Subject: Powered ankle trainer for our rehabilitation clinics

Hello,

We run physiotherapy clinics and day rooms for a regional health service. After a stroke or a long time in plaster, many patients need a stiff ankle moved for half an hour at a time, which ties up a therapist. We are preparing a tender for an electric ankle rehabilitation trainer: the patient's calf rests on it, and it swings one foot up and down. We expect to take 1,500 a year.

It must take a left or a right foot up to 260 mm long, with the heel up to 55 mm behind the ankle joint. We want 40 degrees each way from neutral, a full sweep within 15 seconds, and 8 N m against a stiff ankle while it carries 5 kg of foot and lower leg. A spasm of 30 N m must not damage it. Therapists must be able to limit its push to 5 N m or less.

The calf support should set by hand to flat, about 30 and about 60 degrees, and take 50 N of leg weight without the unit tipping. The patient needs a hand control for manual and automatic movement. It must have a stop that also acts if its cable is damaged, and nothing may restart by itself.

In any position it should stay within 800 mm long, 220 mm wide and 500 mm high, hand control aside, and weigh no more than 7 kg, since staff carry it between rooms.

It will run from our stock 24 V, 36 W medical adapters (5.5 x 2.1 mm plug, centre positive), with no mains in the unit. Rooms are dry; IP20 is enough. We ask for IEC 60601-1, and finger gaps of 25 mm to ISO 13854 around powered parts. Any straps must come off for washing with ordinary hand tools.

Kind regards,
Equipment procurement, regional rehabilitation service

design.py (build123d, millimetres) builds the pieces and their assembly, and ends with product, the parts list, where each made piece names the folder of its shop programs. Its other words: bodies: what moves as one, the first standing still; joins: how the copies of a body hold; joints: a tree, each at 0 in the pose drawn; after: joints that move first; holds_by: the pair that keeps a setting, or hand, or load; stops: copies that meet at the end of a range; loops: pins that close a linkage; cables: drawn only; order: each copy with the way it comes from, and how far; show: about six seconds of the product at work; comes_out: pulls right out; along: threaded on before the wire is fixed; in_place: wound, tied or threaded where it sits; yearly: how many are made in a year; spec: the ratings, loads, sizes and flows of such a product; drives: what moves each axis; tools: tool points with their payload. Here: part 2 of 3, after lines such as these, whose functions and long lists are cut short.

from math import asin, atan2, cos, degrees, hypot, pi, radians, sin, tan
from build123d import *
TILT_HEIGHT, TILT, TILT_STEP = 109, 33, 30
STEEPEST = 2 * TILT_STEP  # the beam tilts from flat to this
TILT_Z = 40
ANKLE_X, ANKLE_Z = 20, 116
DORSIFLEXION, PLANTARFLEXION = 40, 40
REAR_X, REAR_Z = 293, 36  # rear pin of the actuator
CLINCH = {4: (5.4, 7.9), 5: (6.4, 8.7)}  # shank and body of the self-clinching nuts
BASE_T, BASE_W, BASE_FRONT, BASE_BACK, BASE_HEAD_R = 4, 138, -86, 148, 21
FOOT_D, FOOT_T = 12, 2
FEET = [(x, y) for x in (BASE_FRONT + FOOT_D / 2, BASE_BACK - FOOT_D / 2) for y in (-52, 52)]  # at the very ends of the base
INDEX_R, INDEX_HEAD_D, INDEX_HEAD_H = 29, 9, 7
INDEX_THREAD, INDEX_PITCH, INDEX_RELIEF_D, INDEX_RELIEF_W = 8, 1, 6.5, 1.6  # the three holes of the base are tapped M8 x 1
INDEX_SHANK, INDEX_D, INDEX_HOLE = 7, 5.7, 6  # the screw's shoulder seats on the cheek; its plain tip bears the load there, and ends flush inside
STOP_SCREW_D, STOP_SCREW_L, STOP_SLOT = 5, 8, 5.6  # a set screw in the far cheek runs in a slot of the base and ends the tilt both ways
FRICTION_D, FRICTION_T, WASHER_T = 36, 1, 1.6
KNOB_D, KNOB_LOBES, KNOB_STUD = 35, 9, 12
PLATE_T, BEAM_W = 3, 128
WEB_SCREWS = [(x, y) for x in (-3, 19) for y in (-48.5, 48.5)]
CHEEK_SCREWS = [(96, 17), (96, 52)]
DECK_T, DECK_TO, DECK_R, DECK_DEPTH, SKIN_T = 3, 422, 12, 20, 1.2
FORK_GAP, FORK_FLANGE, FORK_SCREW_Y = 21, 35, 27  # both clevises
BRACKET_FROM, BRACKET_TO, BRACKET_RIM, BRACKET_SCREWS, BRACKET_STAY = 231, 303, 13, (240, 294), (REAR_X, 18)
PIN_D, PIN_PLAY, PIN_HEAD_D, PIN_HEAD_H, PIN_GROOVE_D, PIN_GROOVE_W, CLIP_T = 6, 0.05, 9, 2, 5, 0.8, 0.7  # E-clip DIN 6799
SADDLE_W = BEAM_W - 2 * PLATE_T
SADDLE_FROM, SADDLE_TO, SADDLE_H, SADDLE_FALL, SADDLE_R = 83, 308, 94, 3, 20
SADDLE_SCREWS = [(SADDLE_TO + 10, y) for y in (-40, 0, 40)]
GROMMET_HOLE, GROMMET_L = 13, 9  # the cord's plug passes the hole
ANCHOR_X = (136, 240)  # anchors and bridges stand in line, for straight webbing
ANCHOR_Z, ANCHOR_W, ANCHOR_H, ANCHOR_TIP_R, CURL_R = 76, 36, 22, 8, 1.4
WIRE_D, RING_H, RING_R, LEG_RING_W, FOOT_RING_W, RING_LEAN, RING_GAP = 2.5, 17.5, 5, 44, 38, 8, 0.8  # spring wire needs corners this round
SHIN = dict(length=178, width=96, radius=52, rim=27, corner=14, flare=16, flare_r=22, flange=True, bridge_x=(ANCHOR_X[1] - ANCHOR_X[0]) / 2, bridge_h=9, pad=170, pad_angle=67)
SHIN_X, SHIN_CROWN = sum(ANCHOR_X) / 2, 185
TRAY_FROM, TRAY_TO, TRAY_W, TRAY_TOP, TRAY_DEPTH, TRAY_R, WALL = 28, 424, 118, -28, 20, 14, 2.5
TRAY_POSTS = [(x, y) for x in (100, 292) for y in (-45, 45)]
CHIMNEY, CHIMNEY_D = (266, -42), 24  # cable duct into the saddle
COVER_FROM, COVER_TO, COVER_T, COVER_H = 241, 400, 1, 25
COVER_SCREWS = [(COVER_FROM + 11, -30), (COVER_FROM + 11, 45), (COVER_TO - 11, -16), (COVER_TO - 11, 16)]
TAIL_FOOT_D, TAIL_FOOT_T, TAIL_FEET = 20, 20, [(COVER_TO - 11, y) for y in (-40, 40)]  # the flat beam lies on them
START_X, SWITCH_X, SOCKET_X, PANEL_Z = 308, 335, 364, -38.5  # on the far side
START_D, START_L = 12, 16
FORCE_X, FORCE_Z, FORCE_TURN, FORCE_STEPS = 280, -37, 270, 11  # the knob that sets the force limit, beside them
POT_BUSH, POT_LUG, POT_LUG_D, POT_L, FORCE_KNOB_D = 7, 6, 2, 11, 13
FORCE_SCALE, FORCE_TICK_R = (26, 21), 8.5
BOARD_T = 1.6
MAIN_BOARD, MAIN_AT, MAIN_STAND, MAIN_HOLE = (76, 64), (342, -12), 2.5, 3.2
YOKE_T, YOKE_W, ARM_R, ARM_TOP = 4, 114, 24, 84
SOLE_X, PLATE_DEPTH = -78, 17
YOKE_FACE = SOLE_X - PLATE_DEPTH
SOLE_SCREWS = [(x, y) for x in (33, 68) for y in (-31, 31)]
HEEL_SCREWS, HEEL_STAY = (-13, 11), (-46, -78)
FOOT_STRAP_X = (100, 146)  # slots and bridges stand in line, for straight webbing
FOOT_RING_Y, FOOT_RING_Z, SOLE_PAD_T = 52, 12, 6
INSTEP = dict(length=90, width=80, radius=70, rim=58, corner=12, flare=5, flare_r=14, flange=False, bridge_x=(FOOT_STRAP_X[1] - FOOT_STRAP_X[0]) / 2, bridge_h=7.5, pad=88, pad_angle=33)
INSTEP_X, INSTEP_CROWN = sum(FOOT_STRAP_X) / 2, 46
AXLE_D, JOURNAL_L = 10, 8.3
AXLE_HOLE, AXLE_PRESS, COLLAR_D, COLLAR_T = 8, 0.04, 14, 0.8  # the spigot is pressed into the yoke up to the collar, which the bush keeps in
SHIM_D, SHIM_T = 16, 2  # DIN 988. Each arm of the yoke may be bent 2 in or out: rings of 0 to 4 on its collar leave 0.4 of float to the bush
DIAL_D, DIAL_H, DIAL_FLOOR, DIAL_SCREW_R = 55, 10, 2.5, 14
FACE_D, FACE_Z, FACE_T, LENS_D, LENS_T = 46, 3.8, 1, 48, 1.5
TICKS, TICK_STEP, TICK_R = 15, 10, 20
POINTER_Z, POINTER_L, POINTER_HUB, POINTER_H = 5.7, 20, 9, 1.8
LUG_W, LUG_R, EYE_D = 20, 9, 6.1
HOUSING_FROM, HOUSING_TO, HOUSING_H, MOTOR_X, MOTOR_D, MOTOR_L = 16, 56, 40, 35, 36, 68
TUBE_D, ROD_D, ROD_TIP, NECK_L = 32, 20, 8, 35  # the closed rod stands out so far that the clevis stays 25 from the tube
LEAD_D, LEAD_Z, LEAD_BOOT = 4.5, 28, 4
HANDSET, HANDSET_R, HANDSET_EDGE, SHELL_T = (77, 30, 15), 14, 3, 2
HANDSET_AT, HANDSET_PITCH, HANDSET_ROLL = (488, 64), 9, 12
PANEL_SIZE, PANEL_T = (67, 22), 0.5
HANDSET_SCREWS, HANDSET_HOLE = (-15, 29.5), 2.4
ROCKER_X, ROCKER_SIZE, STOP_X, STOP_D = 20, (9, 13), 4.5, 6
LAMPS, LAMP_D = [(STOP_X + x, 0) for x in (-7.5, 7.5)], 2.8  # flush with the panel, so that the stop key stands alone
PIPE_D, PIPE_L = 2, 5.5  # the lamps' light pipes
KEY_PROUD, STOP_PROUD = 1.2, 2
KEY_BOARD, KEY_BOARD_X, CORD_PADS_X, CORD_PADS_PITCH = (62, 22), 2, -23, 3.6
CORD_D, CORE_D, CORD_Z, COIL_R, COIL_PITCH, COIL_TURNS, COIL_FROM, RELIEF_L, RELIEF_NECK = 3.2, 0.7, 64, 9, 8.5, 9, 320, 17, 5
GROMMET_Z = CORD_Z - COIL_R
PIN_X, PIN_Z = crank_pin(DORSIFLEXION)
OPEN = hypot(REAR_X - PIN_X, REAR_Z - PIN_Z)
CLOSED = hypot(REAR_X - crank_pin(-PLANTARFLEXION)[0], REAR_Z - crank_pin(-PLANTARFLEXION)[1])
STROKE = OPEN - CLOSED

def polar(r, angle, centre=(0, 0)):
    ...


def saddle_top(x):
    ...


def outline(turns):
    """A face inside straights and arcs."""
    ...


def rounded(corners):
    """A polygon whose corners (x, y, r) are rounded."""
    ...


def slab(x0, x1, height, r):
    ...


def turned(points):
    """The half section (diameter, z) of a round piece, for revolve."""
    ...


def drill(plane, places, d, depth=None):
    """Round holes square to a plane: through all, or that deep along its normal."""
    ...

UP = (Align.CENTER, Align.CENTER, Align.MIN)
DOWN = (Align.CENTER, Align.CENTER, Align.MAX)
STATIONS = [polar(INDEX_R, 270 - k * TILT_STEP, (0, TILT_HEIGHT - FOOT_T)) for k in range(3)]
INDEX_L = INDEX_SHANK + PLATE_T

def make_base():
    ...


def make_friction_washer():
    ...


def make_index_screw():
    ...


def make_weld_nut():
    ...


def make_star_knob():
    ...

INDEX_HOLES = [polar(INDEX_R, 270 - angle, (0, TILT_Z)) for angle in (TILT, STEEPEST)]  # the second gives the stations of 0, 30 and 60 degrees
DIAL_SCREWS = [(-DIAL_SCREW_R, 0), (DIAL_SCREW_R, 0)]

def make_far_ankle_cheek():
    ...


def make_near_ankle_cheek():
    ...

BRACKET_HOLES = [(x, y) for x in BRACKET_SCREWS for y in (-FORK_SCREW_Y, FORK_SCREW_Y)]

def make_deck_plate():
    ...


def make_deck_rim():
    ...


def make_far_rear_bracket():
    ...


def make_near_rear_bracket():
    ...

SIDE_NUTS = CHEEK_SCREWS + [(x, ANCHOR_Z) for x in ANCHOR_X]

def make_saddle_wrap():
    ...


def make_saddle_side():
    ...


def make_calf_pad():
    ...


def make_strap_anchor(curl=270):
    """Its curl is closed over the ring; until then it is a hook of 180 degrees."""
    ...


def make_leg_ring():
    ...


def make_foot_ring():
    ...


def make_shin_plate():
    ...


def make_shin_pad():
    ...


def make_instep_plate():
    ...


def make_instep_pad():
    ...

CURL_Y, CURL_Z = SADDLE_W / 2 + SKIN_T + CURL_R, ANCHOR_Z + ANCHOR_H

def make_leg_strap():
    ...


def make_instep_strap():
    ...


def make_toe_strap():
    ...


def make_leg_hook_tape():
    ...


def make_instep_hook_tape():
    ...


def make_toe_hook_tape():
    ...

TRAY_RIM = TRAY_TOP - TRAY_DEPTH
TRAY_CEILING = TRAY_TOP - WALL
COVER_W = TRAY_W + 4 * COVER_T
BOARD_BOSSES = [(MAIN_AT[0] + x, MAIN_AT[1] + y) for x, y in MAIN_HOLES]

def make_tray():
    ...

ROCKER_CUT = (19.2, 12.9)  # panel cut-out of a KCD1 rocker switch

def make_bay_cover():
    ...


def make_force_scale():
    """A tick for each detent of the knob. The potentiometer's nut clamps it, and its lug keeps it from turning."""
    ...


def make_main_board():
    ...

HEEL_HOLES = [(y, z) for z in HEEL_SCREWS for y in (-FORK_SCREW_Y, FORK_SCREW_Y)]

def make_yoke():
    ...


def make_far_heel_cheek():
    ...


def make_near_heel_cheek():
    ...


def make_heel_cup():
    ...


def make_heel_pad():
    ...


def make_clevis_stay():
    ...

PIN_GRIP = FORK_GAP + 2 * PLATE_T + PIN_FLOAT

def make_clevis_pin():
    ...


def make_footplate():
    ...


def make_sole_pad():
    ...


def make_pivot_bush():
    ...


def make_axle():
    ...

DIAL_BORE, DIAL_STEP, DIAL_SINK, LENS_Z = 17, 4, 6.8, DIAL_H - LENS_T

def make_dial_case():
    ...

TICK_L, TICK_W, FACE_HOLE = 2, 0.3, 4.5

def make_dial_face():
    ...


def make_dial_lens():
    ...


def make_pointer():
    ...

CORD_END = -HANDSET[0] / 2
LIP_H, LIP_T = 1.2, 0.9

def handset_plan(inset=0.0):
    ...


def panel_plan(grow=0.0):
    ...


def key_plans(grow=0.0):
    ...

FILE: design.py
def half_shell():
    depth = HANDSET[2] / 2
    with BuildPart() as shell:
        extrude(handset_plan(), depth, taper=2)
        fillet(shell.edges().group_by(Axis.Z)[-1], HANDSET_EDGE)
        extrude(handset_plan(SHELL_T), depth - SHELL_T, taper=2, mode=Mode.SUBTRACT)
        fillet(shell.faces().filter_by(Axis.Z).sort_by(Axis.Z)[1].edges(), HANDSET_EDGE - SHELL_T)
    return shell.part


def make_handset_top():
    depth = HANDSET[2] / 2
    with BuildPart() as top:
        add(half_shell())
        extrude(handset_plan(SHELL_T - LIP_T - 0.1), LIP_H + 0.2, mode=Mode.SUBTRACT)
        extrude(Plane.XY.offset(depth - PANEL_T) * panel_plan(0.2), PANEL_T, mode=Mode.SUBTRACT)
        extrude(key_plans(0.3), depth, mode=Mode.SUBTRACT)
        drill(Plane.XY, LAMPS, PIPE_D - 0.05)
        with Locations(*((x, 0) for x in HANDSET_SCREWS)):
            Cone(2.3, 2.5, depth - SHELL_T, align=UP)
        drill(Plane.XY, [(x, 0) for x in HANDSET_SCREWS], 1.8, depth - SHELL_T)
        drill(Plane.YZ.offset(CORD_END - 1), [(0, 0)], RELIEF_NECK, 5)
    return top.part


WELL_D, WELL_FLOOR = 5, 1.6


def make_handset_bottom():
    depth = HANDSET[2] / 2
    with BuildPart() as bottom:
        add(half_shell().mirror(Plane.XY))
        extrude(handset_plan(SHELL_T - LIP_T) - handset_plan(SHELL_T), LIP_H)
        with Locations(*((x, 0, -BOARD_T) for x in HANDSET_SCREWS)):
            Cone(WELL_D / 2 + 1.5, WELL_D / 2 + 1.3, depth - BOARD_T - 1, align=DOWN)
        with Locations(*((x, 0, -BOARD_T - WELL_FLOOR) for x in HANDSET_SCREWS)):
            Cone(WELL_D / 2 + 0.1, WELL_D / 2 - 0.05, depth - BOARD_T - WELL_FLOOR, align=DOWN, mode=Mode.SUBTRACT)
        drill(Plane.XY, [(x, 0) for x in HANDSET_SCREWS], HANDSET_HOLE)
        drill(Plane.YZ.offset(CORD_END - 1), [(0, 0)], RELIEF_NECK, 5)
        with Locations((CORD_END + 1, 0, 0)):
            Box(6, RELIEF_NECK + 2, LIP_H, align=UP, mode=Mode.SUBTRACT)
    return bottom.part


def make_handset_panel():
    with BuildPart() as panel:
        extrude(panel_plan(), PANEL_T)
        extrude([*key_plans(0.3)], PANEL_T, mode=Mode.SUBTRACT)
        drill(Plane.XY, LAMPS, LAMP_D + 0.4)
    return panel.part


KEY_SWITCHES = [(STOP_X, 0), (ROCKER_X, -4), (ROCKER_X, 4)]
SWITCH_HEIGHTS, POST_GAP = (2.5, 1.9, 1.9), 0.25  # C&K KMR2, and KSR under the stop key; with the post's give, a key travels 0.7
MAT_FROM, MAT_TO, MAT_W, MAT_T, WEB_T, MAT_RIBS = -7, 26.5, 19, 1, 0.6, (-0.7, 9.7, 15)


def make_keymat():
    ceiling, face = HANDSET[2] / 2 - SHELL_T, HANDSET[2] / 2
    web = ceiling - WEB_T
    with BuildPart() as mat:
        extrude(slab(MAT_FROM, MAT_TO, MAT_W, 3), ceiling)
        extrude(slab(MAT_FROM + MAT_T, MAT_TO - MAT_T, MAT_W - 2 * MAT_T, 2), web, mode=Mode.SUBTRACT)
        with BuildSketch():  # a rib between each key and lamp, and the one that the rocker tips over
            with Locations(*((x, 0) for x in MAT_RIBS)):
                Rectangle(MAT_T, MAT_W - MAT_T)
            with Locations(((MAT_RIBS[-1] + MAT_TO - MAT_T / 2) / 2, 0)):
                Rectangle(MAT_TO - MAT_T / 2 - MAT_RIBS[-1], 2 * MAT_T)
        extrude(amount=web)
        for plan, proud in zip(key_plans(), (KEY_PROUD, STOP_PROUD)):
            extrude(Plane.XY.offset(ceiling) * plan, face + proud - ceiling)
            fillet(mat.faces().filter_by(Axis.Z).sort_by_distance(plan.center() + (0, 0, face + proud))[0].edges(), 0.5)
        for (x, y), height in zip(KEY_SWITCHES, SWITCH_HEIGHTS):
            with Locations((x, y, height + POST_GAP)):
                Cone(1.3, 1.5, web - height - POST_GAP, align=UP)
        drill(Plane.XY, LAMPS, PIPE_D + 0.4)
    return mat.part


def make_key_board():
    with BuildPart() as board:
        extrude(slab(KEY_BOARD_X - KEY_BOARD[0] / 2, KEY_BOARD_X + KEY_BOARD[0] / 2, KEY_BOARD[1], 8), BOARD_T)
        drill(Plane.XY, [(x, 0) for x in HANDSET_SCREWS], HANDSET_HOLE)
    return board.part


HANDSET_PLACE = Pos(HANDSET_AT[0], 0, HANDSET_AT[1]) * Rot(0, HANDSET_PITCH, 0) * Rot(HANDSET_ROLL, 0, 0)


def cord_path():
    along = Plane(HANDSET_PLACE)
    coil = [(COIL_FROM + COIL_PITCH * k / 8, COIL_R * sin(pi * k / 4), CORD_Z + COIL_R * cos(pi * k / 4)) for k in range(-3, 8 * COIL_TURNS - 2)]
    end = coil[-1][0]
    slack = [(end + 1, -9, CORD_Z + 1), (end + 2.5, -7, CORD_Z + 12), (end + 7, -4, CORD_Z + 20), (end + 15, -1, CORD_Z + 21), (end + 22, 0, CORD_Z + 18), (end + 28, 0, CORD_Z + 11)]
    start = [(SADDLE_TO + x, 0, GROMMET_Z) for x in range(-GROMMET_L - 2, 4, 2)] + [(SADDLE_TO + 6.5, -2, GROMMET_Z + 0.3)]
    finish = [along.from_local_coords((CORD_END + x, 0, 0)) for x in range(-RELIEF_L - 2, 6, 4)]
    return Edge.make_spline([Vector(p) for p in start + coil + slack + finish], [Vector(1, 0, 0), along.x_dir])


def make_coiled_cord():
    """Its cores are among the cables."""
    path = cord_path()
    with BuildPart() as cord:
        with BuildSketch(Plane.YZ.offset((path @ 0).X)):
            with Locations((0, GROMMET_Z)):
                Circle(CORD_D / 2)
        sweep(path=path)
    return cord.part


# ================================================================ Standard and bought parts
def screw(d, length, head_d, head_h, crown, socket):
    """A screw whose head is cylindrical up to its crown, with a hexagon socket, or a cross recess if socket is 0."""
    with BuildPart() as part:
        with BuildSketch(Plane.XZ):
            with BuildLine():
                Polyline((0.36 * head_d if crown < 0.5 * head_h else 0.23 * head_d, head_h), (0, head_h), (0, -length), (0.38 * d, -length), (d / 2, 0.12 * d - length), (d / 2, 0), (head_d / 2, 0), (head_d / 2, head_h - crown))
                RadiusArc((head_d / 2, head_h - crown), (0.36 * head_d if crown < 0.5 * head_h else 0.23 * head_d, head_h), -0.6 * head_d)
            make_face()
        revolve(axis=Axis.Z)
        with BuildSketch(Plane.XY.offset(head_h)):
            if socket:
                RegularPolygon(socket / 2, 6, major_radius=False)
            else:
                Rectangle(0.5 * head_d, 0.12 * head_d)
                Rectangle(0.12 * head_d, 0.5 * head_d)
        extrude(amount=-0.6 * head_h, mode=Mode.SUBTRACT)
    return part.part


def button_screw(d, length):
    return screw(d, length, 1.9 * d, 0.55 * d, 0.46 * d, {4: 2.5, 5: 3}[d])


def make_saddle_screw():
    with BuildPart() as part:
        revolve(turned([(0, -8), (3.1, -8), (4, -7.5), (4, 0), (7, 0), (7, 3.6), (6.2, 4), (0, 4)]), Axis.Z)
        with BuildSketch(Plane.XY.offset(4)):
            RegularPolygon(1.5, 6, major_radius=False)
        extrude(amount=-2.2, mode=Mode.SUBTRACT)
    return part.part


def pan_screw(d, length):
    head_d, head_h = {2.2: (4.2, 1.8), 2.9: (5.5, 2.4), 4.2: (8, 3.5)}[d]
    return screw(d, length, head_d, head_h, 0.55 * head_h, 0)


def headless(section, socket, depth):
    """A screw that ends flush, with its hexagon socket."""
    with BuildPart() as part:
        revolve(turned(section), Axis.Z)
        with BuildSketch():
            RegularPolygon(socket / 2, 6, major_radius=False)
        extrude(amount=-depth, mode=Mode.SUBTRACT)
    return part.part


def sunk_screw(d, length):
    return headless([(0, 0), (2.24 * d, 0), (d, -0.62 * d), (d, 0.1 * d - length), (0.8 * d, -length), (0, -length)], 2, 0.44 * d)


def make_stop_screw():
    return headless([(0, 0), (STOP_SCREW_D, 0), (STOP_SCREW_D, 0.6 - STOP_SCREW_L), (STOP_SCREW_D - 1.2, -STOP_SCREW_L), (0, -STOP_SCREW_L)], 2.5, 3)


def tube_part(section):
    with BuildPart() as part:
        revolve(turned(section), Axis.Z)
    return part.part


def sleeve(bore, d, z0, z1):
    return tube_part([(bore, z0), (d, z0), (d, z1), (bore, z1)])


def bumper(d, height):
    return tube_part([(0, 0), (d, 0), (0.85 * d, -height), (0, -height)])


def clinch_nut(d):
    shank, body = CLINCH[d]
    return tube_part([(d, -0.9), (shank, -0.9), (shank, 0), (body, 0), (body, 2), (d, 2)])


def hex_nut(d, across, height):
    with BuildPart() as nut:
        with BuildSketch():
            RegularPolygon(across / 2, 6, major_radius=False)
            Circle(d / 2, mode=Mode.SUBTRACT)
        extrude(amount=height)
    return nut.part


def make_lock_nut():
    with BuildPart() as nut:
        add(hex_nut(5, 8, 4.7))
        revolve(turned([(5, 4.7), (7.5, 4.7), (6.4, 6.2), (5, 6.2)]), Axis.Z)
    return nut.part


def make_e_clip():
    with BuildPart() as clip:
        with BuildSketch():
            Circle(5.5)
            Circle(PIN_GROOVE_D / 2, mode=Mode.SUBTRACT)
            Polygon((0, -2.05), (6, -2.6), (6, 2.6), (0, 2.05), align=None, mode=Mode.SUBTRACT)
        extrude(amount=CLIP_T)
    return clip.part


def make_cord_boot():
    ribs = [p for k in range(4) for p in ((4.4 + 0.6 * k, 4 * k - RELIEF_L), (4.9 + 0.6 * k, 4 * k + 3 - RELIEF_L), (4.2 + 0.5 * k, 4 * k + 3 - RELIEF_L), (4.2 + 0.5 * k, 4 * k + 4 - RELIEF_L))]
    return tube_part([(CORD_D, -RELIEF_L), *ribs, (7, -1), (7, 0), (RELIEF_NECK, 0), (RELIEF_NECK, SHELL_T + 0.6), (7.5, SHELL_T + 0.6), (7.5, SHELL_T + 2.6), (CORD_D, SHELL_T + 2.6)])


def make_cord_grommet():
    """Its two halves pinch the cord, and the hole keeps them shut."""
    body, barb, grip = GROMMET_HOLE - 0.1, GROMMET_HOLE + 1.5, CORD_D - 0.5
    return tube_part([(CORD_D, -GROMMET_L), (body - 1, -GROMMET_L), (barb, -SKIN_T - 2), (barb, -SKIN_T), (body, -SKIN_T), (body, 0), (16, 0), (15, 2), (CORD_D, 2),
                      (CORD_D, -1), (grip, -2), (grip, 2 - GROMMET_L), (CORD_D, 1 - GROMMET_L)])


def make_power_switch():
    with BuildPart() as switch:
        Box(ROCKER_CUT[0], ROCKER_CUT[1] - 0.2, 11, align=DOWN)
        Box(21, 15, 2, align=UP)
        extrude(Plane.XZ * rounded([(-8, 2, 0), (8, 2, 0), (8, 5, 0), (0, 3.2, 0), (-8, 3, 0)]), 5, both=True)
        for side in (-1, 1):
            extrude(Plane.XZ * rounded([(side * 9.6, -COVER_T - 0.05, 0), (side * 10, -COVER_T - 0.05, 0), (side * 9.6, -6, 0)]), 2, both=True)
        with Locations((-3.5, 0, -11), (3.5, 0, -11)):
            Box(0.8, 4.8, 6, align=DOWN)
    return switch.part


def make_supply_socket():
    return tube_part([(0, -13), (6.5, -13), (6.5, -8), (8, -8), (8, 0), (10, 0), (10, 2), (5.6, 2), (5.6, -7), (2, -7), (2, 0), (0, 0)])


def make_start_button():
    with BuildPart() as button:
        revolve(turned([(0, 4 - START_L), (START_D, 4 - START_L), (START_D, 0), (14, 0), (14, 0.8), (12, 1.5), (9, 1.5), (9, 0.5), (8.4, 0.5), (8.4, 1.5), (0, 1.5)]), Axis.Z)
        with Locations((-2, 0, 4 - START_L), (2, 0, 4 - START_L)):
            Box(0.5, 2, 4, align=DOWN)
    return button.part


def make_force_potentiometer():
    with BuildPart() as pot:
        with Locations((0, 1, 0)):
            Box(12, 12.5, POT_L - 3, align=DOWN)
        add(sleeve(6.1, POT_BUSH, 0, 5))
        with Locations((0, POT_LUG, 0)):
            Cylinder(POT_LUG_D / 2, 1.9, align=UP)
        with Locations(*((x, 0, 3 - POT_L) for x in (-2.5, 0, 2.5))):
            Box(1, 0.5, 3, align=DOWN)
    return pot.part


def make_force_knob():
    """The potentiometer's shaft with its knob, whose nose points along -y."""
    with BuildPart() as knob:
        revolve(turned([(0, 0), (6, 0), (6, 5.3), (FORCE_KNOB_D, 5.3), (FORCE_KNOB_D - 1, 14), (FORCE_KNOB_D - 3, 15), (0, 15)]), Axis.Z)
        with BuildSketch(Plane.XY.offset(5.3)):
            Polygon((-2, -4), (-0.3, -FORCE_TICK_R + TICK_L / 2), (0.3, -FORCE_TICK_R + TICK_L / 2), (2, -4), align=None)
        extrude(amount=8)
    return knob.part


def make_light_pipe():
    return tube_part([(0, -PIPE_L), (PIPE_D - 0.6, -PIPE_L), (PIPE_D, 0.3 - PIPE_L), (PIPE_D, 0), (LAMP_D, 0), (LAMP_D, PANEL_T), (0, PANEL_T)])


NUT_D, NUT_L, NUT_FROM = 25, 10, HOUSING_TO + 4  # what slides in the actuator's tube


def make_actuator_case():
    mouth, nut_to = CLOSED - NECK_L, NUT_FROM + NUT_L + STROKE
    with BuildPart() as case:
        extrude(Plane.XY.offset(HOUSING_FROM) * slab(-HOUSING_H / 2, MOTOR_X + HOUSING_H / 2, HOUSING_H, 12), HOUSING_TO - HOUSING_FROM)
        fillet(case.edges().group_by(Axis.Z)[0], 3)
        extrude(Plane.YZ * outline([(0, 0, LUG_R), (LUG_R, HOUSING_FROM, 0), (-LUG_R, HOUSING_FROM, 0)]), LUG_W / 2, both=True)
        drill(Plane.YZ, [(0, 0)], EYE_D)
        revolve(turned([(0, HOUSING_TO), (TUBE_D, HOUSING_TO), (TUBE_D, mouth - 1), (TUBE_D - 2, mouth), (ROD_D + 0.2, mouth), (ROD_D + 0.2, nut_to), (NUT_D + 0.2, nut_to),
                        (NUT_D + 0.2, NUT_FROM), (0, NUT_FROM)]), Axis.Z)
        with Locations((MOTOR_X, 0, HOUSING_TO)):
            Cylinder(MOTOR_D / 2, MOTOR_L, align=UP)
        with Locations(Plane((0, -HOUSING_H / 2, LEAD_Z), z_dir=(0, -1, 0))):
            Cone(4.5, 3.5, LEAD_BOOT, align=UP)
    return case.part


def make_actuator_rod():
    nut, tip = NUT_FROM + STROKE, OPEN + ROD_TIP
    with BuildPart() as rod:
        revolve(turned([(0, nut), (NUT_D, nut), (NUT_D, nut + NUT_L), (ROD_D, nut + NUT_L), (ROD_D, tip - 1), (ROD_D - 2, tip), (0, tip)]), Axis.Z)
        drill(Plane.YZ, [(0, OPEN)], EYE_D)
    return rod.part


# ================================================================ Places
X, Y, Z = Vector(1, 0, 0), Vector(0, 1, 0), Vector(0, 0, 1)


def at(frame, point, z=Z, x=None):
    """A place in a link, with the piece's z and x along these ways."""
    return frame * Location(Plane(point, z_dir=z, x_dir=x if x is not None else (Y if abs(Vector(z).X) > 0.9 else X)))


GROUND = Location()
BEAM = Pos(0, 0, TILT_HEIGHT) * Rot(0, -TILT, 0) * Pos(0, 0, -TILT_Z)
FOOT = BEAM * Pos(ANKLE_X, 0, ANKLE_Z) * Rot(0, DORSIFLEXION, 0)
SOLE = at(FOOT, (SOLE_X, 0, 0), X, Z)
DRIVE = at(BEAM, (REAR_X, 0, REAR_Z), Vector(PIN_X - REAR_X, 0, PIN_Z - REAR_Z), Y)
SHIN_AXIS = BEAM * Pos(SHIN_X, 0, SHIN_CROWN - SHIN["radius"])
INSTEP_AXIS = SOLE * Pos(INSTEP_X, 0, INSTEP_CROWN - INSTEP["radius"])
HAND = BEAM * HANDSET_PLACE
FORCE = at(BEAM, (FORCE_X, COVER_W / 2 - COVER_T, FORCE_Z), Y)
SIDES = (-1, 1)
INDEX_TURNS = round((PLATE_T + FRICTION_T) / INDEX_PITCH)  # they draw its tip out of the cheek
INDEX_AT, STOP_AT = (0, -BEAM_W / 2 - INDEX_SHANK, TILT_HEIGHT - INDEX_R), INDEX_HOLES[1]
PAD_X = (SADDLE_FROM + SADDLE_TO) / 2
SCALE_MIDDLE = Vector(sin(radians(TICK_STEP)), 0, -cos(radians(TICK_STEP)))
POINTER_WAY = Vector(sin(radians(DORSIFLEXION)), 0, -cos(radians(DORSIFLEXION)))

if __name__ == "__main__":
    m4_clinch, m5_clinch, frame_screw, skin_screw, tray_screw = clinch_nut(4), clinch_nut(5), button_screw(5, 10), button_screw(4, 6), button_screw(4, 8)
    side, anchor, leg_ring, foot_ring, pin, clip = make_saddle_side(), make_strap_anchor(), make_leg_ring(), make_foot_ring(), make_clevis_pin(), make_e_clip()
    bay_screw, sole_screw, heel_screw, handset_screw = pan_screw(2.9, 9.5), pan_screw(4.2, 16), button_screw(5, 16), pan_screw(2.2, 8)
    rubber_foot, tail_foot, washer, knob = bumper(FOOT_D, FOOT_T), bumper(TAIL_FOOT_D, TAIL_FOOT_T), sleeve(8.4, 16, 0, WASHER_T), make_star_knob()
    friction, knob_nut, shim, bush, axle, lock_nut = make_friction_washer(), make_weld_nut(), sleeve(AXLE_D + 0.1, SHIM_D, 0, SHIM_T), make_pivot_bush(), make_axle(), make_lock_nut()
    dial_case, dial_face, lens, pointer, dial_screw, stay = make_dial_case(), make_dial_face(), make_dial_lens(), make_pointer(), sunk_screw(3, 6), make_clevis_stay()
    leg_strap, leg_tape, saddle_screw, light_pipe = make_leg_strap(), make_leg_hook_tape(), make_saddle_screw(), make_light_pipe()
    assembly = Compound(children=[
        Pos(0, 0, FOOT_T) * make_base(),  # Base-1
        *[Pos(x, y, FOOT_T) * rubber_foot for x, y in FEET],  # Rubber foot
        *[at(GROUND, (0, s * BASE_W / 2, TILT_HEIGHT), s * Y) * washer for s in SIDES],  # Knob washer
        *[at(GROUND, (0, s * (BASE_W / 2 + WASHER_T), TILT_HEIGHT), s * Y) * Rot(0, 0, 20) * knob for s in SIDES],  # Star knob
        at(GROUND, INDEX_AT, -Y) * make_index_screw(),  # Index screw-1
        *[at(BEAM, (0, s * BEAM_W / 2, TILT_Z), s * Y) * friction for s in SIDES],  # Friction washer
        BEAM * make_near_ankle_cheek(),  # Near ankle cheek-1
        BEAM * make_far_ankle_cheek(),  # Far ankle cheek-1
        *[at(BEAM, (0, s * SADDLE_W / 2, TILT_Z), -s * Y) * knob_nut for s in SIDES],  # Weld nut
        at(BEAM, (STOP_AT[0], SADDLE_W / 2 + STOP_SCREW_L, STOP_AT[1]), Y) * make_stop_screw(),  # Stop screw-1
        *[at(BEAM, (ANKLE_X, s * SADDLE_W / 2, ANKLE_Z), s * Y) * bush for s in SIDES],  # Pivot bush
        BEAM * make_deck_plate(),  # Deck plate-1
        BEAM * make_deck_rim(),  # Deck rim-1
        BEAM * make_near_rear_bracket(),  # Near rear bracket-1
        BEAM * make_far_rear_bracket(),  # Far rear bracket-1
        at(BEAM, (BRACKET_STAY[0], 0, BRACKET_STAY[1]), Y) * stay,  # Clevis stay-2
        *[at(BEAM, (x, y, PLATE_T)) * m5_clinch for x, y in WEB_SCREWS],  # Frame nut
        *[at(BEAM, (x, y, -DECK_T), -Z) * m5_clinch for x, y in BRACKET_HOLES],  # Frame nut
        *[at(BEAM, (x, y, -DECK_T), -Z) * frame_screw for x, y in WEB_SCREWS],  # Frame screw
        *[at(BEAM, (x, y, PLATE_T)) * frame_screw for x, y in BRACKET_HOLES],  # Frame screw
        *[at(BEAM, (x, y, -DECK_T), -Z) * m4_clinch for x, y in SADDLE_SCREWS],  # Deck nut
        *[at(BEAM, (x, y, 0)) * m4_clinch for x, y in TRAY_POSTS],  # Deck nut
        BEAM * make_saddle_wrap(),  # Saddle wrap-1
        *[at(BEAM, (0, y, 0), -Y) * side for y in (SKIN_T - SADDLE_W / 2, SADDLE_W / 2)],  # Saddle side
        *[at(BEAM, (x, s * (SADDLE_W / 2 - SKIN_T), z), -s * Y) * m4_clinch for s in SIDES for x, z in SIDE_NUTS],  # Saddle nut
        *[at(BEAM, (x, y, SKIN_T)) * saddle_screw for x, y in SADDLE_SCREWS],  # Saddle screw
        *[at(BEAM, (x, s * BEAM_W / 2, z), s * Y) * tray_screw for s in SIDES for x, z in CHEEK_SCREWS],  # Cheek screw
        BEAM * Pos(PAD_X, 0, saddle_top(PAD_X)) * Rot(0, SADDLE_FALL, 0) * make_calf_pad(),  # Calf pad-1
        *[at(BEAM, (x, s * SADDLE_W / 2, ANCHOR_Z), s * Y, Z) * anchor for s in SIDES for x in ANCHOR_X],  # Strap anchor
        *[at(BEAM, (x, s * (SADDLE_W / 2 + SKIN_T), ANCHOR_Z), s * Y) * skin_screw for s in SIDES for x in ANCHOR_X],  # Anchor screw
        *[BEAM * Pos(x, s * CURL_Y, CURL_Z) * Rot(90 + s * RING_LEAN, 0, 0) * leg_ring for s in SIDES for x in ANCHOR_X],  # Leg ring
        SHIN_AXIS * make_shin_plate(),  # Shin plate-1
        SHIN_AXIS * make_shin_pad(),  # Shin pad-1
        SHIN_AXIS * Pos(-SHIN["bridge_x"], 0, 0) * leg_strap,  # Lower leg strap-1
        SHIN_AXIS * Pos(SHIN["bridge_x"], 0, 0) * leg_strap,  # Upper leg strap-1
        SHIN_AXIS * Pos(-SHIN["bridge_x"], 0, 0) * leg_tape,  # Lower leg hook tape-1
        SHIN_AXIS * Pos(SHIN["bridge_x"], 0, 0) * leg_tape,  # Upper leg hook tape-1
        BEAM * make_tray(),  # Tray-1
        *[at(BEAM, (x, y, -DECK_T - WALL), -Z) * tray_screw for x, y in TRAY_POSTS],  # Tray screw
        at(BEAM, (*MAIN_AT, TRAY_CEILING - MAIN_STAND), -Z) * make_main_board(),  # Main board-1
        *[at(BEAM, (x, y, TRAY_CEILING - MAIN_STAND - BOARD_T), -Z) * bay_screw for x, y in BOARD_BOSSES],  # Board screw
        BEAM * make_bay_cover(),  # Bay cover-1
        *[at(BEAM, (x, y, TRAY_RIM - COVER_T), -Z) * bay_screw for x, y in COVER_SCREWS],  # Cover screw
        *[at(BEAM, (x, y, TRAY_RIM - COVER_T)) * tail_foot for x, y in TAIL_FEET],  # Tail foot
        at(BEAM, (SWITCH_X, COVER_W / 2, PANEL_Z), Y) * make_power_switch(),  # Power switch-1
        at(BEAM, (SOCKET_X, COVER_W / 2, PANEL_Z), Y) * make_supply_socket(),  # Supply socket-1
        at(BEAM, (SOCKET_X, COVER_W / 2 - COVER_T, PANEL_Z), -Y) * hex_nut(8, 13, 4),  # Socket nut-1
        at(BEAM, (START_X, COVER_W / 2, PANEL_Z), Y) * make_start_button(),  # Start button-1
        at(BEAM, (START_X, COVER_W / 2 - COVER_T, PANEL_Z), -Y) * hex_nut(START_D, 14, 2),  # Start nut-1
        FORCE * make_force_potentiometer(),  # Force potentiometer-1
        FORCE * make_force_knob(),  # Force knob-1
        FORCE * Pos(0, 0, COVER_T) * make_force_scale(),  # Force scale-1
        FORCE * Pos(0, 0, 2 * COVER_T) * hex_nut(POT_BUSH, 10, 2),  # Force nut-1
        *[at(BEAM, (ANKLE_X, s * BEAM_W / 2, ANKLE_Z), s * Y) * dial_case for s in SIDES],  # Dial case
        *[at(BEAM, (ANKLE_X + x, s * (BEAM_W / 2 + DIAL_FLOOR), ANKLE_Z + z), s * Y) * dial_screw for s in SIDES for x, z in DIAL_SCREWS],  # Dial screw
        *[at(BEAM, (ANKLE_X, s * (BEAM_W / 2 + FACE_Z), ANKLE_Z), s * Y, SCALE_MIDDLE) * dial_face for s in SIDES],  # Dial face
        *[at(BEAM, (ANKLE_X, s * (BEAM_W / 2 + LENS_Z), ANKLE_Z), s * Y) * lens for s in SIDES],  # Dial lens
        FOOT * make_yoke(),  # Yoke-1
        *[at(FOOT, (0, s * YOKE_W / 2, 0), s * Y) * axle for s in SIDES],  # Axle
        *[at(FOOT, (0, s * (YOKE_W / 2 + COLLAR_T), 0), s * Y) * shim for s in SIDES],  # Axle shim
        *[at(FOOT, (0, s * (BEAM_W / 2 + POINTER_Z), 0), s * Y, POINTER_WAY) * pointer for s in SIDES],  # Pointer
        FOOT * make_near_heel_cheek(),  # Near heel cheek-1
        FOOT * make_far_heel_cheek(),  # Far heel cheek-1
        FOOT * make_heel_cup(),  # Heel cup-1
        FOOT * make_heel_pad(),  # Heel pad-1
        at(FOOT, (HEEL_STAY[0], 0, HEEL_STAY[1]), Y) * stay,  # Clevis stay-1
        *[at(FOOT, (YOKE_FACE - YOKE_T, y, z), -X) * heel_screw for y, z in HEEL_HOLES],  # Heel screw
        *[at(FOOT, (YOKE_FACE + PLATE_T, y, z), X, Z) * lock_nut for y, z in HEEL_HOLES],  # Heel nut
        SOLE * make_footplate(),  # Footplate-1
        *[at(SOLE, (x, y, -PLATE_DEPTH - YOKE_T), -Z) * sole_screw for x, y in SOLE_SCREWS],  # Sole screw

        SOLE * make_sole_pad(),  # Sole pad-1
        *[SOLE * Pos(x, FOOT_RING_Y, FOOT_RING_Z) * Rot(90, 0, 0) * foot_ring for x in FOOT_STRAP_X],  # Foot ring
        INSTEP_AXIS * make_instep_plate(),  # Instep plate-1
        INSTEP_AXIS * make_instep_pad(),  # Instep pad-1
        INSTEP_AXIS * Pos(-INSTEP["bridge_x"], 0, 0) * make_instep_strap(),  # Instep strap-1
        INSTEP_AXIS * Pos(INSTEP["bridge_x"], 0, 0) * make_toe_strap(),  # Toe strap-1
        INSTEP_AXIS * Pos(-INSTEP["bridge_x"], 0, 0) * make_instep_hook_tape(),  # Instep hook tape-1
        INSTEP_AXIS * Pos(INSTEP["bridge_x"], 0, 0) * make_toe_hook_tape(),  # Toe hook tape-1
        *[at(DRIVE, (-FORK_GAP / 2 - PLATE_T, 0, z), -X) * pin for z in (0, OPEN)],  # Clevis pin
        *[at(DRIVE, (PIN_GRIP - FORK_GAP / 2 - PLATE_T + 0.05, 0, z), X) * clip for z in (0, OPEN)],  # Pin clip
        DRIVE * make_actuator_case(),  # Actuator case-1
        DRIVE * make_actuator_rod(),  # Actuator rod-1
        at(BEAM, (SADDLE_TO, 0, GROMMET_Z), X) * make_cord_grommet(),  # Cord grommet-1
        BEAM * make_coiled_cord(),  # Coiled cord-1
        at(HAND, (CORD_END, 0, 0), X) * make_cord_boot(),  # Cord boot-1
        HAND * make_handset_top(),  # Handset top-1
        HAND * make_handset_bottom(),  # Handset bottom-1
        at(HAND, (0, 0, HANDSET[2] / 2 - PANEL_T)) * make_handset_panel(),  # Handset panel-1
        *[at(HAND, (x, y, HANDSET[2] / 2 - PANEL_T)) * light_pipe for x, y in LAMPS],  # Light pipe
        HAND * make_keymat(),  # Keymat-1
        at(HAND, (0, 0, -BOARD_T)) * make_key_board(),  # Key board-1
        *[at(HAND, (x, 0, -BOARD_T - WELL_FLOOR), -Z) * handset_screw for x in HANDSET_SCREWS],  # Handset screw
    ])


def spot(frame, *point):
    return [round(v, 3) for v in (frame * Pos(*point)).position]


def way(frame, *vector):
    return [round(v, 6) for v in ((frame * Pos(*vector)).position - frame.position).normalized()]


def copies(name, *numbers):
    """Copies 1 to n of a piece, or those from the first number to the second."""
    return [f"{name}-{k}" for k in range(numbers[0] if len(numbers) > 1 else 1, numbers[-1] + 1)]


def put(names, frame=GROUND, vector=(0, 0, 1), travel=30, **more):
    return {"put": [names] if isinstance(names, str) else names, "from": way(frame, *vector), "travel": travel, **more}


def first(name):
    return {"put": [name]}


def both_sides(name, each=1):
    return [put(copies(name, k * each + 1, (k + 1) * each), vector=(0, s, 0)) for k, s in enumerate(SIDES)]


def made(name, material, finish, **more):
    return {name: {"folder": name.lower().replace(" ", "_"), "material": material, "finish": finish, **more}}


def lead(d, colour, *points):
    return {"d": d, "finish": f"{colour} rubber", "through": [[body, spot(frame, *point), way(frame, *heading)] for (body, frame), point, heading in points]}


def thread(male, d, pitch, start, end):
    return {"male": male, "d": d, "pitch": pitch, "from": list(start), "to": list(end)}


CHEEKS = ["Near ankle cheek-1", "Far ankle cheek-1"]
STEEL, SHEET, ALUMINIUM, STAINLESS, ACETAL = "mild steel S235", "steel DC01", "aluminium 6061-T6", "stainless steel 303", "acetal (POM)"
STRONG_STEEL, SPRING_WIRE = "structural steel S355", "stainless spring steel 301"  # the S355 is bought as S355MC to EN 10149-2, the cold-forming grade, for its bends of one thickness
LIGHT_SHEET = "aluminium 5052-H32"  # for what overhangs the base
WHITE, GREY, LIGHT_GREY, WHITE_PLASTIC, BLUE, WEBBING = "white paint", "#77777a paint", "#b4b4b6 paint", "white plastic", "#1f55b0 foam", "#767678 fabric"
STRAPS = ("Lower leg", "Upper leg", "Instep", "Toe")
ROD_FORCE, ROD_SPEED = 300, 10  # the most that the bridge's current limit lets the rod push with
ROD_RATING, ROD_HOLDS = 750, 1500  # the unit's own ratings, running and at rest; a spasm of 30 N m asks 385 to 530 of it
ACTUATOR = (f"linear actuator 24 V, {ROD_RATING} N at 1.5 A, 0.3 A unloaded, static load {ROD_HOLDS} N, {ROD_SPEED} mm/s, stroke 100, 225 closed, self-locking, "
            "with end switches, 10k potentiometer and a plugged lead")
FORCE_POT = f"panel potentiometer 10k linear, {FORCE_TURN} degrees with {FORCE_STEPS} detents, 25000 cycles, M7x0.75 bush and locating lug, with pointer knob"
UPWARD, DOWNWARD, FORWARD, BACKWARD, NEAR, FAR = (0, 0, 1), (0, 0, -1), (1, 0, 0), (-1, 0, 0), (0, -1, 0), (0, 1, 0)
ON_BEAM, ON_DRIVE, IN_HAND = ("beam", BEAM), ("drive", DRIVE), ("beam", HAND)
PLUG_X, PLUG_Y, PLUG_Z = MAIN_AT[0] - MAIN_BOARD[0] / 2 + 2, MAIN_AT[1] + MAIN_BOARD[1] / 2 - 2, TRAY_CEILING - MAIN_STAND - BOARD_T - 2.5
MAIN_PLUGS = {"actuator": MAIN_AT[1] - 10, "handset": MAIN_AT[1] + 13}
PANEL_PLUGS = {"supply": MAIN_AT[0], "start": MAIN_AT[0] - 11, "force": MAIN_AT[0] - 22}
CORD_LOOP_X = 170  # the handset's cores make a service loop to here, inside the saddle's near wall
UNLOCKED = {"index": INDEX_TURNS * 360, "near knob": 180, "far knob": 180}
ANKLE_TORQUE, LOCKED_TORQUE, BALL_X = 8, 30, 130  # N m against a stiff ankle, and against one that blocks the drive with the ball of the foot
LEG_WEIGHT = 50  # N on the calf pad; at 30 degrees it acts 140 from the tilt axis, inside the rear feet


def down_the_duct(x, y, end):
    """From the saddle through the duct to a plug of the main board."""
    x, y = CHIMNEY[0] + x, CHIMNEY[1] + y
    return [(ON_BEAM, (x, y, 3), DOWNWARD), (ON_BEAM, (x, y, TRAY_TOP + 3), DOWNWARD), (ON_BEAM, (x + 13, y + 8, PLUG_Z - 4), (1, 0.6, 0)), (ON_BEAM, (PLUG_X, end, PLUG_Z), FORWARD)]


def panel_lead(d, colour, terminal, level, turn, plug):
    """From a terminal in the cover to its plug, through a flat service loop that lets the cover come 80 down while it is plugged."""
    out, back, side = PLUG_Y + 19, PLUG_Y + 8, 1 if turn > terminal[0] else -1
    bend = turn - side * (out - back) / 2
    return lead(d, colour, *((ON_BEAM, point, heading) for point, heading in (
        (terminal, NEAR), ((terminal[0] + 8 * side, out, level), (side, 0, 0)), ((bend, out, level), (side, 0, 0)), ((turn, (out + back) / 2, level), NEAR),
        ((bend, back, level), (-side, 0, 0)), ((plug + 8 * side, back, level), (-side, 0, 0)), ((plug, PLUG_Y, PLUG_Z), NEAR))))


def core(k, steps=100):
    """One of the five in the cord, from its pad in the handset to the plug on the main board; inside the saddle they are twisted together."""
    path, aside = cord_path(), Vector(0, *polar(0.9 * CORE_D, 72 * k))
    coil = [(ON_BEAM, tuple(path @ (n / steps) + aside), tuple(-(path % (n / steps)))) for n in range(steps, -1, -1)]
    u, v, wall, lane, low = aside.Y, aside.Z, 7 - SADDLE_W / 2, CHIMNEY[1] + 5, GROMMET_Z - 32
    loop = [((SADDLE_TO - 22 - u, -14, GROMMET_Z + v), NEAR), ((SADDLE_TO - 22 - u, wall + 14, GROMMET_Z + v), NEAR), ((SADDLE_TO - 36, wall + u, GROMMET_Z + v), BACKWARD),
            ((CORD_LOOP_X + 16, wall + u, GROMMET_Z + v), BACKWARD), ((CORD_LOOP_X - v, wall + u, low + 16), DOWNWARD), ((CORD_LOOP_X + 16, wall + u, low - v), FORWARD),
            ((CHIMNEY[0] - 16, lane + u, low - v), FORWARD)]
    return lead(CORE_D, "black", (IN_HAND, (CORD_PADS_X, (k - 2) * CORD_PADS_PITCH, 0), UPWARD), (IN_HAND, (CORD_PADS_X - 3, (k - 2) * 3, 2.5), BACKWARD), *coil,
                *((ON_BEAM, *point) for point in loop), *down_the_duct(2 - v, 5 + u, MAIN_PLUGS["handset"] + 2 * (k - 2)))


product = {
    "name": "Electric ankle rehabilitation trainer",
    "yearly": 1500,
    "pieces": {
        **made("Base", STEEL, WHITE, threads=[thread(False, INDEX_THREAD, INDEX_PITCH, (x, -BASE_W / 2, z), (x, BASE_T - BASE_W / 2, z)) for x, z in STATIONS]),
        **made("Friction washer", "rubber NBR", "black rubber"), **made("Weld nut", STEEL, WHITE),
        **made("Index screw", STAINLESS, "stainless steel", threads=[thread(True, INDEX_THREAD, INDEX_PITCH, (0, 0, -INDEX_RELIEF_W), (0, 0, -INDEX_SHANK))]),
        **made("Near ankle cheek", STEEL, WHITE), **made("Far ankle cheek", STEEL, WHITE),
        **made("Pivot bush", ACETAL, WHITE_PLASTIC), **made("Deck plate", LIGHT_SHEET, GREY), **made("Deck rim", LIGHT_SHEET, GREY),
        **made("Near rear bracket", STEEL, LIGHT_GREY), **made("Far rear bracket", STEEL, LIGHT_GREY),
        **made("Saddle wrap", LIGHT_SHEET, WHITE), **made("Saddle side", LIGHT_SHEET, WHITE), **made("Calf pad", "foam", BLUE),
        **made("Strap anchor", SHEET, WHITE, set=True), **made("Leg ring", SPRING_WIRE, "chrome"), **made("Foot ring", SPRING_WIRE, "chrome"),
        **made("Shin plate", "ABS", WHITE_PLASTIC), **made("Shin pad", "foam", BLUE), **made("Instep plate", "ABS", WHITE_PLASTIC), **made("Instep pad", "foam", BLUE),
        **made("Lower leg strap", "fabric", WEBBING, folder="leg_strap"), **made("Upper leg strap", "fabric", WEBBING, folder="leg_strap"),
        **made("Lower leg hook tape", "fabric", WEBBING, folder="leg_hook_tape"), **made("Upper leg hook tape", "fabric", WEBBING, folder="leg_hook_tape"),
        **made("Instep strap", "fabric", WEBBING), **made("Toe strap", "fabric", WEBBING), **made("Instep hook tape", "fabric", WEBBING), **made("Toe hook tape", "fabric", WEBBING),
        **made("Tray", "ABS V0", "#77777a plastic"), **made("Bay cover", LIGHT_SHEET, WHITE), **made("Force scale", LIGHT_SHEET, "aluminium"),
        **made("Main board", "FR4", "green plastic"), **made("Key board", "FR4", "green plastic"),
        **made("Dial case", ALUMINIUM, "chrome"), **made("Dial face", "acrylic", WHITE_PLASTIC), **made("Dial lens", "acrylic", "clear"), **made("Pointer", "ABS", "#c8202a plastic"),
        **made("Yoke", STRONG_STEEL, WHITE), **made("Axle", STAINLESS, "stainless steel"),
        **made("Near heel cheek", STRONG_STEEL, LIGHT_GREY), **made("Far heel cheek", STRONG_STEEL, LIGHT_GREY), **made("Clevis stay", STEEL, LIGHT_GREY),
        **made("Heel cup", SHEET, LIGHT_GREY), **made("Heel pad", "foam", "#b4b4b6 foam"),
        **made("Footplate", "ABS", WHITE_PLASTIC), **made("Sole pad", "foam", BLUE), **made("Clevis pin", STAINLESS, "stainless steel"),
        **made("Handset top", "ABS", "black plastic"), **made("Handset bottom", "ABS", "black plastic"), **made("Handset panel", "PC", "#a4b2dc plastic"), **made("Keymat", "silicone", "#3c4658 rubber"),
        "Rubber foot": {"bought": "FOOT 12x2"}, "Tail foot": {"bought": "rubber foot 20x20", "finish": "black rubber", "material": "rubber NBR", "grams": 6.5}, "Knob washer": {"bought": "ISO7089 M8"},
        "Star knob": {"bought": "star knob 35 with stud M8x12", "finish": "#a6a6a8 plastic", "material": "PA6", "grams": 20, "threads": [thread(True, 8, 1.25, (0, 0, -3), (0, 0, -KNOB_STUD))]},
        "Axle shim": {"bought": "shim ring DIN 988 10x16x2, or a pack of 0.1 to 4 as measured", "finish": "stainless steel", "material": "stainless steel 304", "grams": 1.9},
        "Frame nut": {"bought": "CLINCH M5"}, "Deck nut": {"bought": "CLINCH M4"}, "Saddle nut": {"bought": "CLINCH M4"},
        "Frame screw": {"bought": "ISO7380 M5x10", "finish": "zinc steel"}, "Heel screw": {"bought": "ISO7380 M5x16", "finish": "zinc steel"}, "Heel nut": {"bought": "ISO7040 M5"},
        "Saddle screw": {"bought": "ISO4762 M4x8", "finish": "zinc steel"}, "Anchor screw": {"bought": "ISO7380 M4x6", "finish": "zinc steel"},
        "Cheek screw": {"bought": "ISO7380 M4x8", "finish": "zinc steel"}, "Tray screw": {"bought": "ISO7380 M4x8", "finish": "zinc steel"},
        "Sole screw": {"bought": "TAPPING 4.2x16", "finish": "zinc steel"}, "Dial screw": {"bought": "ISO10642 M3x6"},
        "Board screw": {"bought": "TAPPING 2.9x9.5"}, "Cover screw": {"bought": "TAPPING 2.9x9.5"}, "Handset screw": {"bought": "TAPPING 2.2x8"},
        "Pin clip": {"bought": "DIN6799 5"}, "Stop screw": {"bought": "ISO4026 M5x8"}, "Socket nut": {"bought": "ISO4035 M8x1"},
        "Power switch": {"bought": "SWITCH rocker"}, "Supply socket": {"bought": "JACK 5.5x2.1"},
        "Start button": {"bought": "flush panel push button 12 mm, momentary, normally open, 36 V 2 A", "finish": "stainless steel", "grams": 6,
                         "threads": [thread(True, START_D, 0.75, (0, 0, 0), (0, 0, -9))]},
        "Force potentiometer": {"bought": FORCE_POT, "finish": "zinc steel", "grams": 4, "threads": [thread(True, POT_BUSH, 0.75, (0, 0, 0), (0, 0, 5))]},
        "Force knob": {"bought": FORCE_POT, "finish": "black plastic", "grams": 2},
        **{name: {"bought": f"panel nut M{d}x0.75", "finish": "nickel", "material": "brass C360", "grams": grams, "threads": [thread(False, d, 0.75, (0, 0, 0), (0, 0, 2))]}
           for name, d, grams in (("Start nut", START_D, 1), ("Force nut", POT_BUSH, 0.8))},
        "Light pipe": {"bought": "press-fit light pipe 2 x 5.5, flat head", "finish": "clear", "material": "PC", "grams": 0.03},
        "Actuator case": {"bought": ACTUATOR, "finish": "aluminium", "grams": 750}, "Actuator rod": {"bought": ACTUATOR, "finish": "aluminium", "grams": 110},
        "Cord grommet": {"bought": "two-part nylon strain relief bush for a 3.2 cord, 13 hole, holds 150 N", "finish": "black plastic", "material": "PA6", "grams": 1.5},
        "Coiled cord": {"bought": "coiled cord, 5 cores of 0.05 mm2, with a JST PH plug", "finish": "black plastic", "material": "TPU", "grams": 12},
        "Cord boot": {"bought": "ribbed strain relief boot for a 3.2 cord", "finish": "black plastic", "grams": 0.5},
    },
    "bodies": {
        "base": ["Base-1", *copies("Rubber foot", 4), *copies("Knob washer", 2)],
        "near knob": ["Star knob-1"], "far knob": ["Star knob-2"], "index": ["Index screw-1"], "force knob": ["Force knob-1"],
        "beam": [*CHEEKS, *copies("Friction washer", 2), *copies("Weld nut", 2), "Stop screw-1", *copies("Pivot bush", 2), "Deck plate-1", "Deck rim-1", "Near rear bracket-1", "Far rear bracket-1",
                 "Clevis stay-2", *copies("Frame nut", 8), *copies("Frame screw", 8), *copies("Deck nut", 7), "Saddle wrap-1", *copies("Saddle side", 2), *copies("Saddle nut", 8), *copies("Saddle screw", 3),
                 *copies("Cheek screw", 4), "Calf pad-1", *copies("Strap anchor", 4), *copies("Anchor screw", 4), *copies("Leg ring", 4), "Shin plate-1", "Shin pad-1", "Lower leg strap-1",
                 "Upper leg strap-1", "Lower leg hook tape-1", "Upper leg hook tape-1",
                 "Tray-1", *copies("Tray screw", 4), "Main board-1", *copies("Board screw", 4), "Bay cover-1", *copies("Cover screw", 4), *copies("Tail foot", 2), "Power switch-1", "Supply socket-1",
                 "Socket nut-1", "Start button-1", "Start nut-1", "Force potentiometer-1", "Force scale-1", "Force nut-1",
                 *copies("Dial case", 2), *copies("Dial screw", 4), *copies("Dial face", 2), *copies("Dial lens", 2), "Clevis pin-1", "Pin clip-1", "Cord grommet-1", "Coiled cord-1", "Cord boot-1",
                 "Handset top-1", "Handset bottom-1", "Handset panel-1", *copies("Light pipe", 2), "Keymat-1", "Key board-1", *copies("Handset screw", 2)],
        "foot": ["Yoke-1", *copies("Axle", 2), *copies("Axle shim", 2), *copies("Pointer", 2), "Near heel cheek-1", "Far heel cheek-1", "Clevis stay-1", "Heel cup-1", "Heel pad-1",
                 *copies("Heel screw", 4), *copies("Heel nut", 4), "Footplate-1",
                 *copies("Sole screw", 4), "Sole pad-1", *copies("Foot ring", 2), "Instep plate-1", "Instep pad-1", "Instep strap-1", "Toe strap-1", "Instep hook tape-1", "Toe hook tape-1", "Clevis pin-2", "Pin clip-2"],
        "drive": ["Actuator case-1"], "rod": ["Actuator rod-1"],
    },
    "joins": [
        *[[c, "Base-1", "glue"] for c in copies("Rubber foot", 4)], *[[c, "Bay cover-1", "glue"] for c in copies("Tail foot", 2)],
        *[[c, cheek, how] for name, how in (("Weld nut", "weld"), ("Pivot bush", "press"), ("Friction washer", "glue")) for c, cheek in zip(copies(name, 2), CHEEKS)],
        *[["Heel cup-1", f"{side} heel cheek-1", "weld"] for side in ("Near", "Far")], ["Heel pad-1", "Heel cup-1", "glue"],  # TIG, under the cup's flat at the two tabs only, clear of the cheeks' necks
        ["Deck rim-1", "Deck plate-1", "weld"], *[[c, "Saddle wrap-1", "weld"] for c in copies("Saddle side", 2)],  # TIG along the corner, ground flush
        *[[f"Clevis stay-{k}", f"{side} {half}-1", "weld"] for k, half in enumerate(("heel cheek", "rear bracket"), 1) for side in ("Near", "Far")],
        *[[c, "Yoke-1", "press"] for c in copies("Axle", 2)],
        *[[c, CHEEKS[k % 2], "press"] for k, c in enumerate(copies("Frame nut", 4))], *[[c, "Deck plate-1", "press"] for c in copies("Frame nut", 5, 8) + copies("Deck nut", 7)],
        *[[c, f"Saddle side-{1 + k // 4}", "press"] for k, c in enumerate(copies("Saddle nut", 8))],
        *[[f"Leg ring-{k}", f"Strap anchor-{k}", "linked"] for k in range(1, 5)],
        # Each strap has its hook tape sewn on. It is wound round its first ring and box-stitched there, and then lashed round the plate and the other ring, or through the footplate
        *[[f"{name} strap-1", f"{name} hook tape-1", "sew"] for name in STRAPS],
        *[[f"{name} strap-1", c, "tie"] for k, name in enumerate(STRAPS[:2], 1) for c in (f"Leg ring-{k}", f"Leg ring-{k + 2}", "Shin plate-1")],
        *[[f"{name} strap-1", c, "tie"] for k, name in enumerate(STRAPS[2:], 1) for c in (f"Foot ring-{k}", "Footplate-1", "Instep plate-1")],
        ["Calf pad-1", "Saddle wrap-1", "glue"], ["Shin pad-1", "Shin plate-1", "glue"], ["Sole pad-1", "Footplate-1", "glue"], ["Instep pad-1", "Instep plate-1", "glue"],
        *[[f"{a}-{k}", f"{b}-{k}", how] for k in (1, 2) for a, b, how in (("Dial face", "Dial case", "glue"), ("Dial lens", "Dial case", "glue"), ("Pointer", "Axle", "glue"), ("Pin clip", "Clevis pin", "snap"))],
        ["Power switch-1", "Bay cover-1", "snap"], ["Cord grommet-1", "Saddle wrap-1", "snap"], ["Handset panel-1", "Handset top-1", "glue"],
        *[[c, "Handset top-1", "press"] for c in copies("Light pipe", 2)],
        ["Cord grommet-1", "Coiled cord-1", "clamp"], ["Cord boot-1", "Coiled cord-1", "press"],  # the cord's maker moulds the boot on
        ["Stop screw-1", CHEEKS[1], "glue"],
    ],
    "joints": [
        {"name": "index", "type": "screw", "on": "base", "moves": "index", "at": list(INDEX_AT), "axis": list(NEAR), "pitch": INDEX_PITCH, "range": [0, INDEX_L / INDEX_PITCH * 360], "comes_out": True},
        *[{"name": name, "type": "screw", "on": "beam", "moves": name, "at": [0, 0, TILT_HEIGHT], "axis": [0, s, 0], "pitch": 1.25, "range": [0, 6 * 360], "comes_out": True} for name, s in zip(("near knob", "far knob"), SIDES)],
        # Between the stations of the index screw, only the two knobs and their friction washers hold the tilt; set just above flat, the beam rocks back onto its tail feet under a load well over LEG_WEIGHT
        {"name": "tilt", "type": "hinge", "on": "base", "moves": "beam", "at": [0, 0, TILT_HEIGHT], "axis": list(NEAR), "range": [-TILT, STEEPEST - TILT],
         "after": UNLOCKED, "holds_by": ["Index screw-1", CHEEKS[0]]},
        {"name": "force", "type": "hinge", "on": "beam", "moves": "force knob", "at": spot(FORCE, 0, 0, 0), "axis": list(NEAR), "range": [-FORCE_TURN / 2, FORCE_TURN / 2],
         "holds_by": ["Force knob-1", "Force potentiometer-1"]},
        {"name": "ankle", "type": "hinge", "on": "beam", "moves": "foot", "at": spot(FOOT, 0, 0, 0), "axis": list(FAR), "range": [-DORSIFLEXION - PLANTARFLEXION, 0]},
        {"name": "swing", "type": "hinge", "on": "beam", "moves": "drive", "at": spot(DRIVE, 0, 0, 0), "axis": list(NEAR)},
        {"name": "stroke", "type": "slide", "on": "drive", "moves": "rod", "at": spot(DRIVE, 0, 0, NUT_FROM + STROKE), "axis": way(DRIVE, *UPWARD), "range": [-STROKE, 0]},
    ],
    "loops": [{"between": ["rod", "foot"], "at": spot(DRIVE, 0, 0, OPEN), "axis": list(FAR)}],
    "stops": [*[{"joint": "stroke", "at": end, "between": ["Actuator rod-1", "Actuator case-1"]} for end in (0, -STROKE)],
              *[{"joint": "tilt", "at": angle - TILT, "between": ["Stop screw-1", "Base-1"]} for angle in (0, STEEPEST)]],
    "drives": [{"joint": "stroke", "by": ["Actuator case-1", "Actuator rod-1"], "rated": ROD_FORCE, "peak": ROD_FORCE, "speed": ROD_SPEED, "brake": False}],
    "tools": [{"on": "Footplate-1", "at": spot(SOLE, 60, 0, SOLE_PAD_T), "payload_kg": 5}],
    # Rails: +24 V, 1.5 A, from a medical adapter through the socket, the rocker switch, a resettable fuse of 1.1 A and a reverse diode; +5 V, 0.1 A, from the regulator on the main board.
    # Actuator, plug J2, one lead of five cores. Motor, 0.8 A at most, two cores of 0.34 mm2: DRV8870 bridge, then the stop relay. There is no brake: the screw locks itself.
    # Force, plug J4, three leads to the knob's potentiometer: its 11 detents set the bridge's current limit, 0.364 to 0.78 A, which is 40 to 300 N, or 3 to 23 N m at the ankle.
    # The controller reads the motor's current at a shunt in its lead, and backs off at 90% of the limit, but on the lowest step not before the limit itself. After power-on it lets nothing start until the knob has been on its lowest step.
    # Position: the actuator's potentiometer, three cores of 0.14 mm2, gives the controller the ankle's angle from power-on; it keeps to the window that is taught with the handset.
    # Handset, plug J3, five cores in the coiled cord: ground, the rocker's ladder, the drive lamp, and two for the stop loop, 24 V through 680 ohm in the handset, which also lights the power lamp.
    # Stop: the relay holds itself through the normally closed stop key, and a resistor keeps that current under the key's 10 mA. The key, a broken core or a pulled plug drops it and shorts the motor; no key of the handset brings it back.
    # A comparator on the main board watches the voltage between the loop's two cores, and drops the relay if a short between them takes it away.
    # Start, plug J5, two leads to the button in the cover: it arms the manual mode, and counts only if pressed after the stop key is let go. A further press of two seconds begins the automatic mode.
    "cables": [
        lead(1.4, "red", (ON_BEAM, (SOCKET_X - 1.5, COVER_W / 2 - 13, PANEL_Z), NEAR), (ON_BEAM, (SOCKET_X - 13, 34, PANEL_Z), BACKWARD), (ON_BEAM, (SWITCH_X + 3.5, COVER_W / 2 - 17, PANEL_Z), FAR)),
        panel_lead(1.4, "red", (SWITCH_X - 3.5, COVER_W / 2 - 17, PANEL_Z), PANEL_Z - 6, FORCE_X + 8, PANEL_PLUGS["supply"] - 1.25),
        panel_lead(1.4, "black", (SOCKET_X + 1.5, COVER_W / 2 - 13, PANEL_Z), PANEL_Z - 7.5, FORCE_X + 8, PANEL_PLUGS["supply"] + 1.25),
        *[panel_lead(1, "yellow", (START_X + 2 * k, COVER_W / 2 - START_L, PANEL_Z), PANEL_Z - 3 + 0.6 * k, SOCKET_X - 2, PANEL_PLUGS["start"] + k) for k in SIDES],
        *[panel_lead(1, "blue", (FORCE_X + 2.5 * k, COVER_W / 2 - COVER_T - POT_L, FORCE_Z), PANEL_Z + 5 - 1.1 * k, SOCKET_X - 14, PANEL_PLUGS["force"] + 2 * k) for k in (-1, 0, 1)],
        lead(LEAD_D, "black", (ON_DRIVE, (0, -HOUSING_H / 2 - LEAD_BOOT, LEAD_Z), (0, -1, 0)), (ON_BEAM, (CHIMNEY[0] - 3, -21, 78), NEAR), (ON_BEAM, (CHIMNEY[0] - 5, -44, 52), DOWNWARD),
             *down_the_duct(-3, -3, MAIN_PLUGS["actuator"])),
        *[core(k) for k in range(5)],
    ],
    "order": [
        first("Yoke-1"), *both_sides("Axle"), *both_sides("Axle shim"),
        {"group": "clevis", "steps": [first("Far heel cheek-1"), put("Clevis stay-1", vector=NEAR), put("Near heel cheek-1", vector=NEAR), put("Heel cup-1", FOOT, travel=40)]},
        put("@clevis", FOOT, FORWARD), put(copies("Heel screw", 4), FOOT, BACKWARD), put(copies("Heel nut", 4), FOOT, FORWARD),
        {"group": "sole", "steps": [first("Footplate-1"), put("Sole pad-1", SOLE)]},
        put("@sole", FOOT, FORWARD, 130), put(copies("Sole screw", 4), FOOT, BACKWARD), put("Heel pad-1", FOOT, FORWARD, 100),
        *[step for k, s in enumerate(SIDES, 1) for step in (
            {"group": f"cheek {k}", "steps": [first(CHEEKS[k - 1]), put([f"Weld nut-{k}", f"Pivot bush-{k}"], vector=(0, -s, 0)),
                                              put([f"Frame nut-{k}", f"Frame nut-{k + 2}"], BEAM, travel=5), put(f"Friction washer-{k}", vector=(0, s, 0))]},
            put(f"@cheek {k}", vector=(0, s, 0), travel=40))],
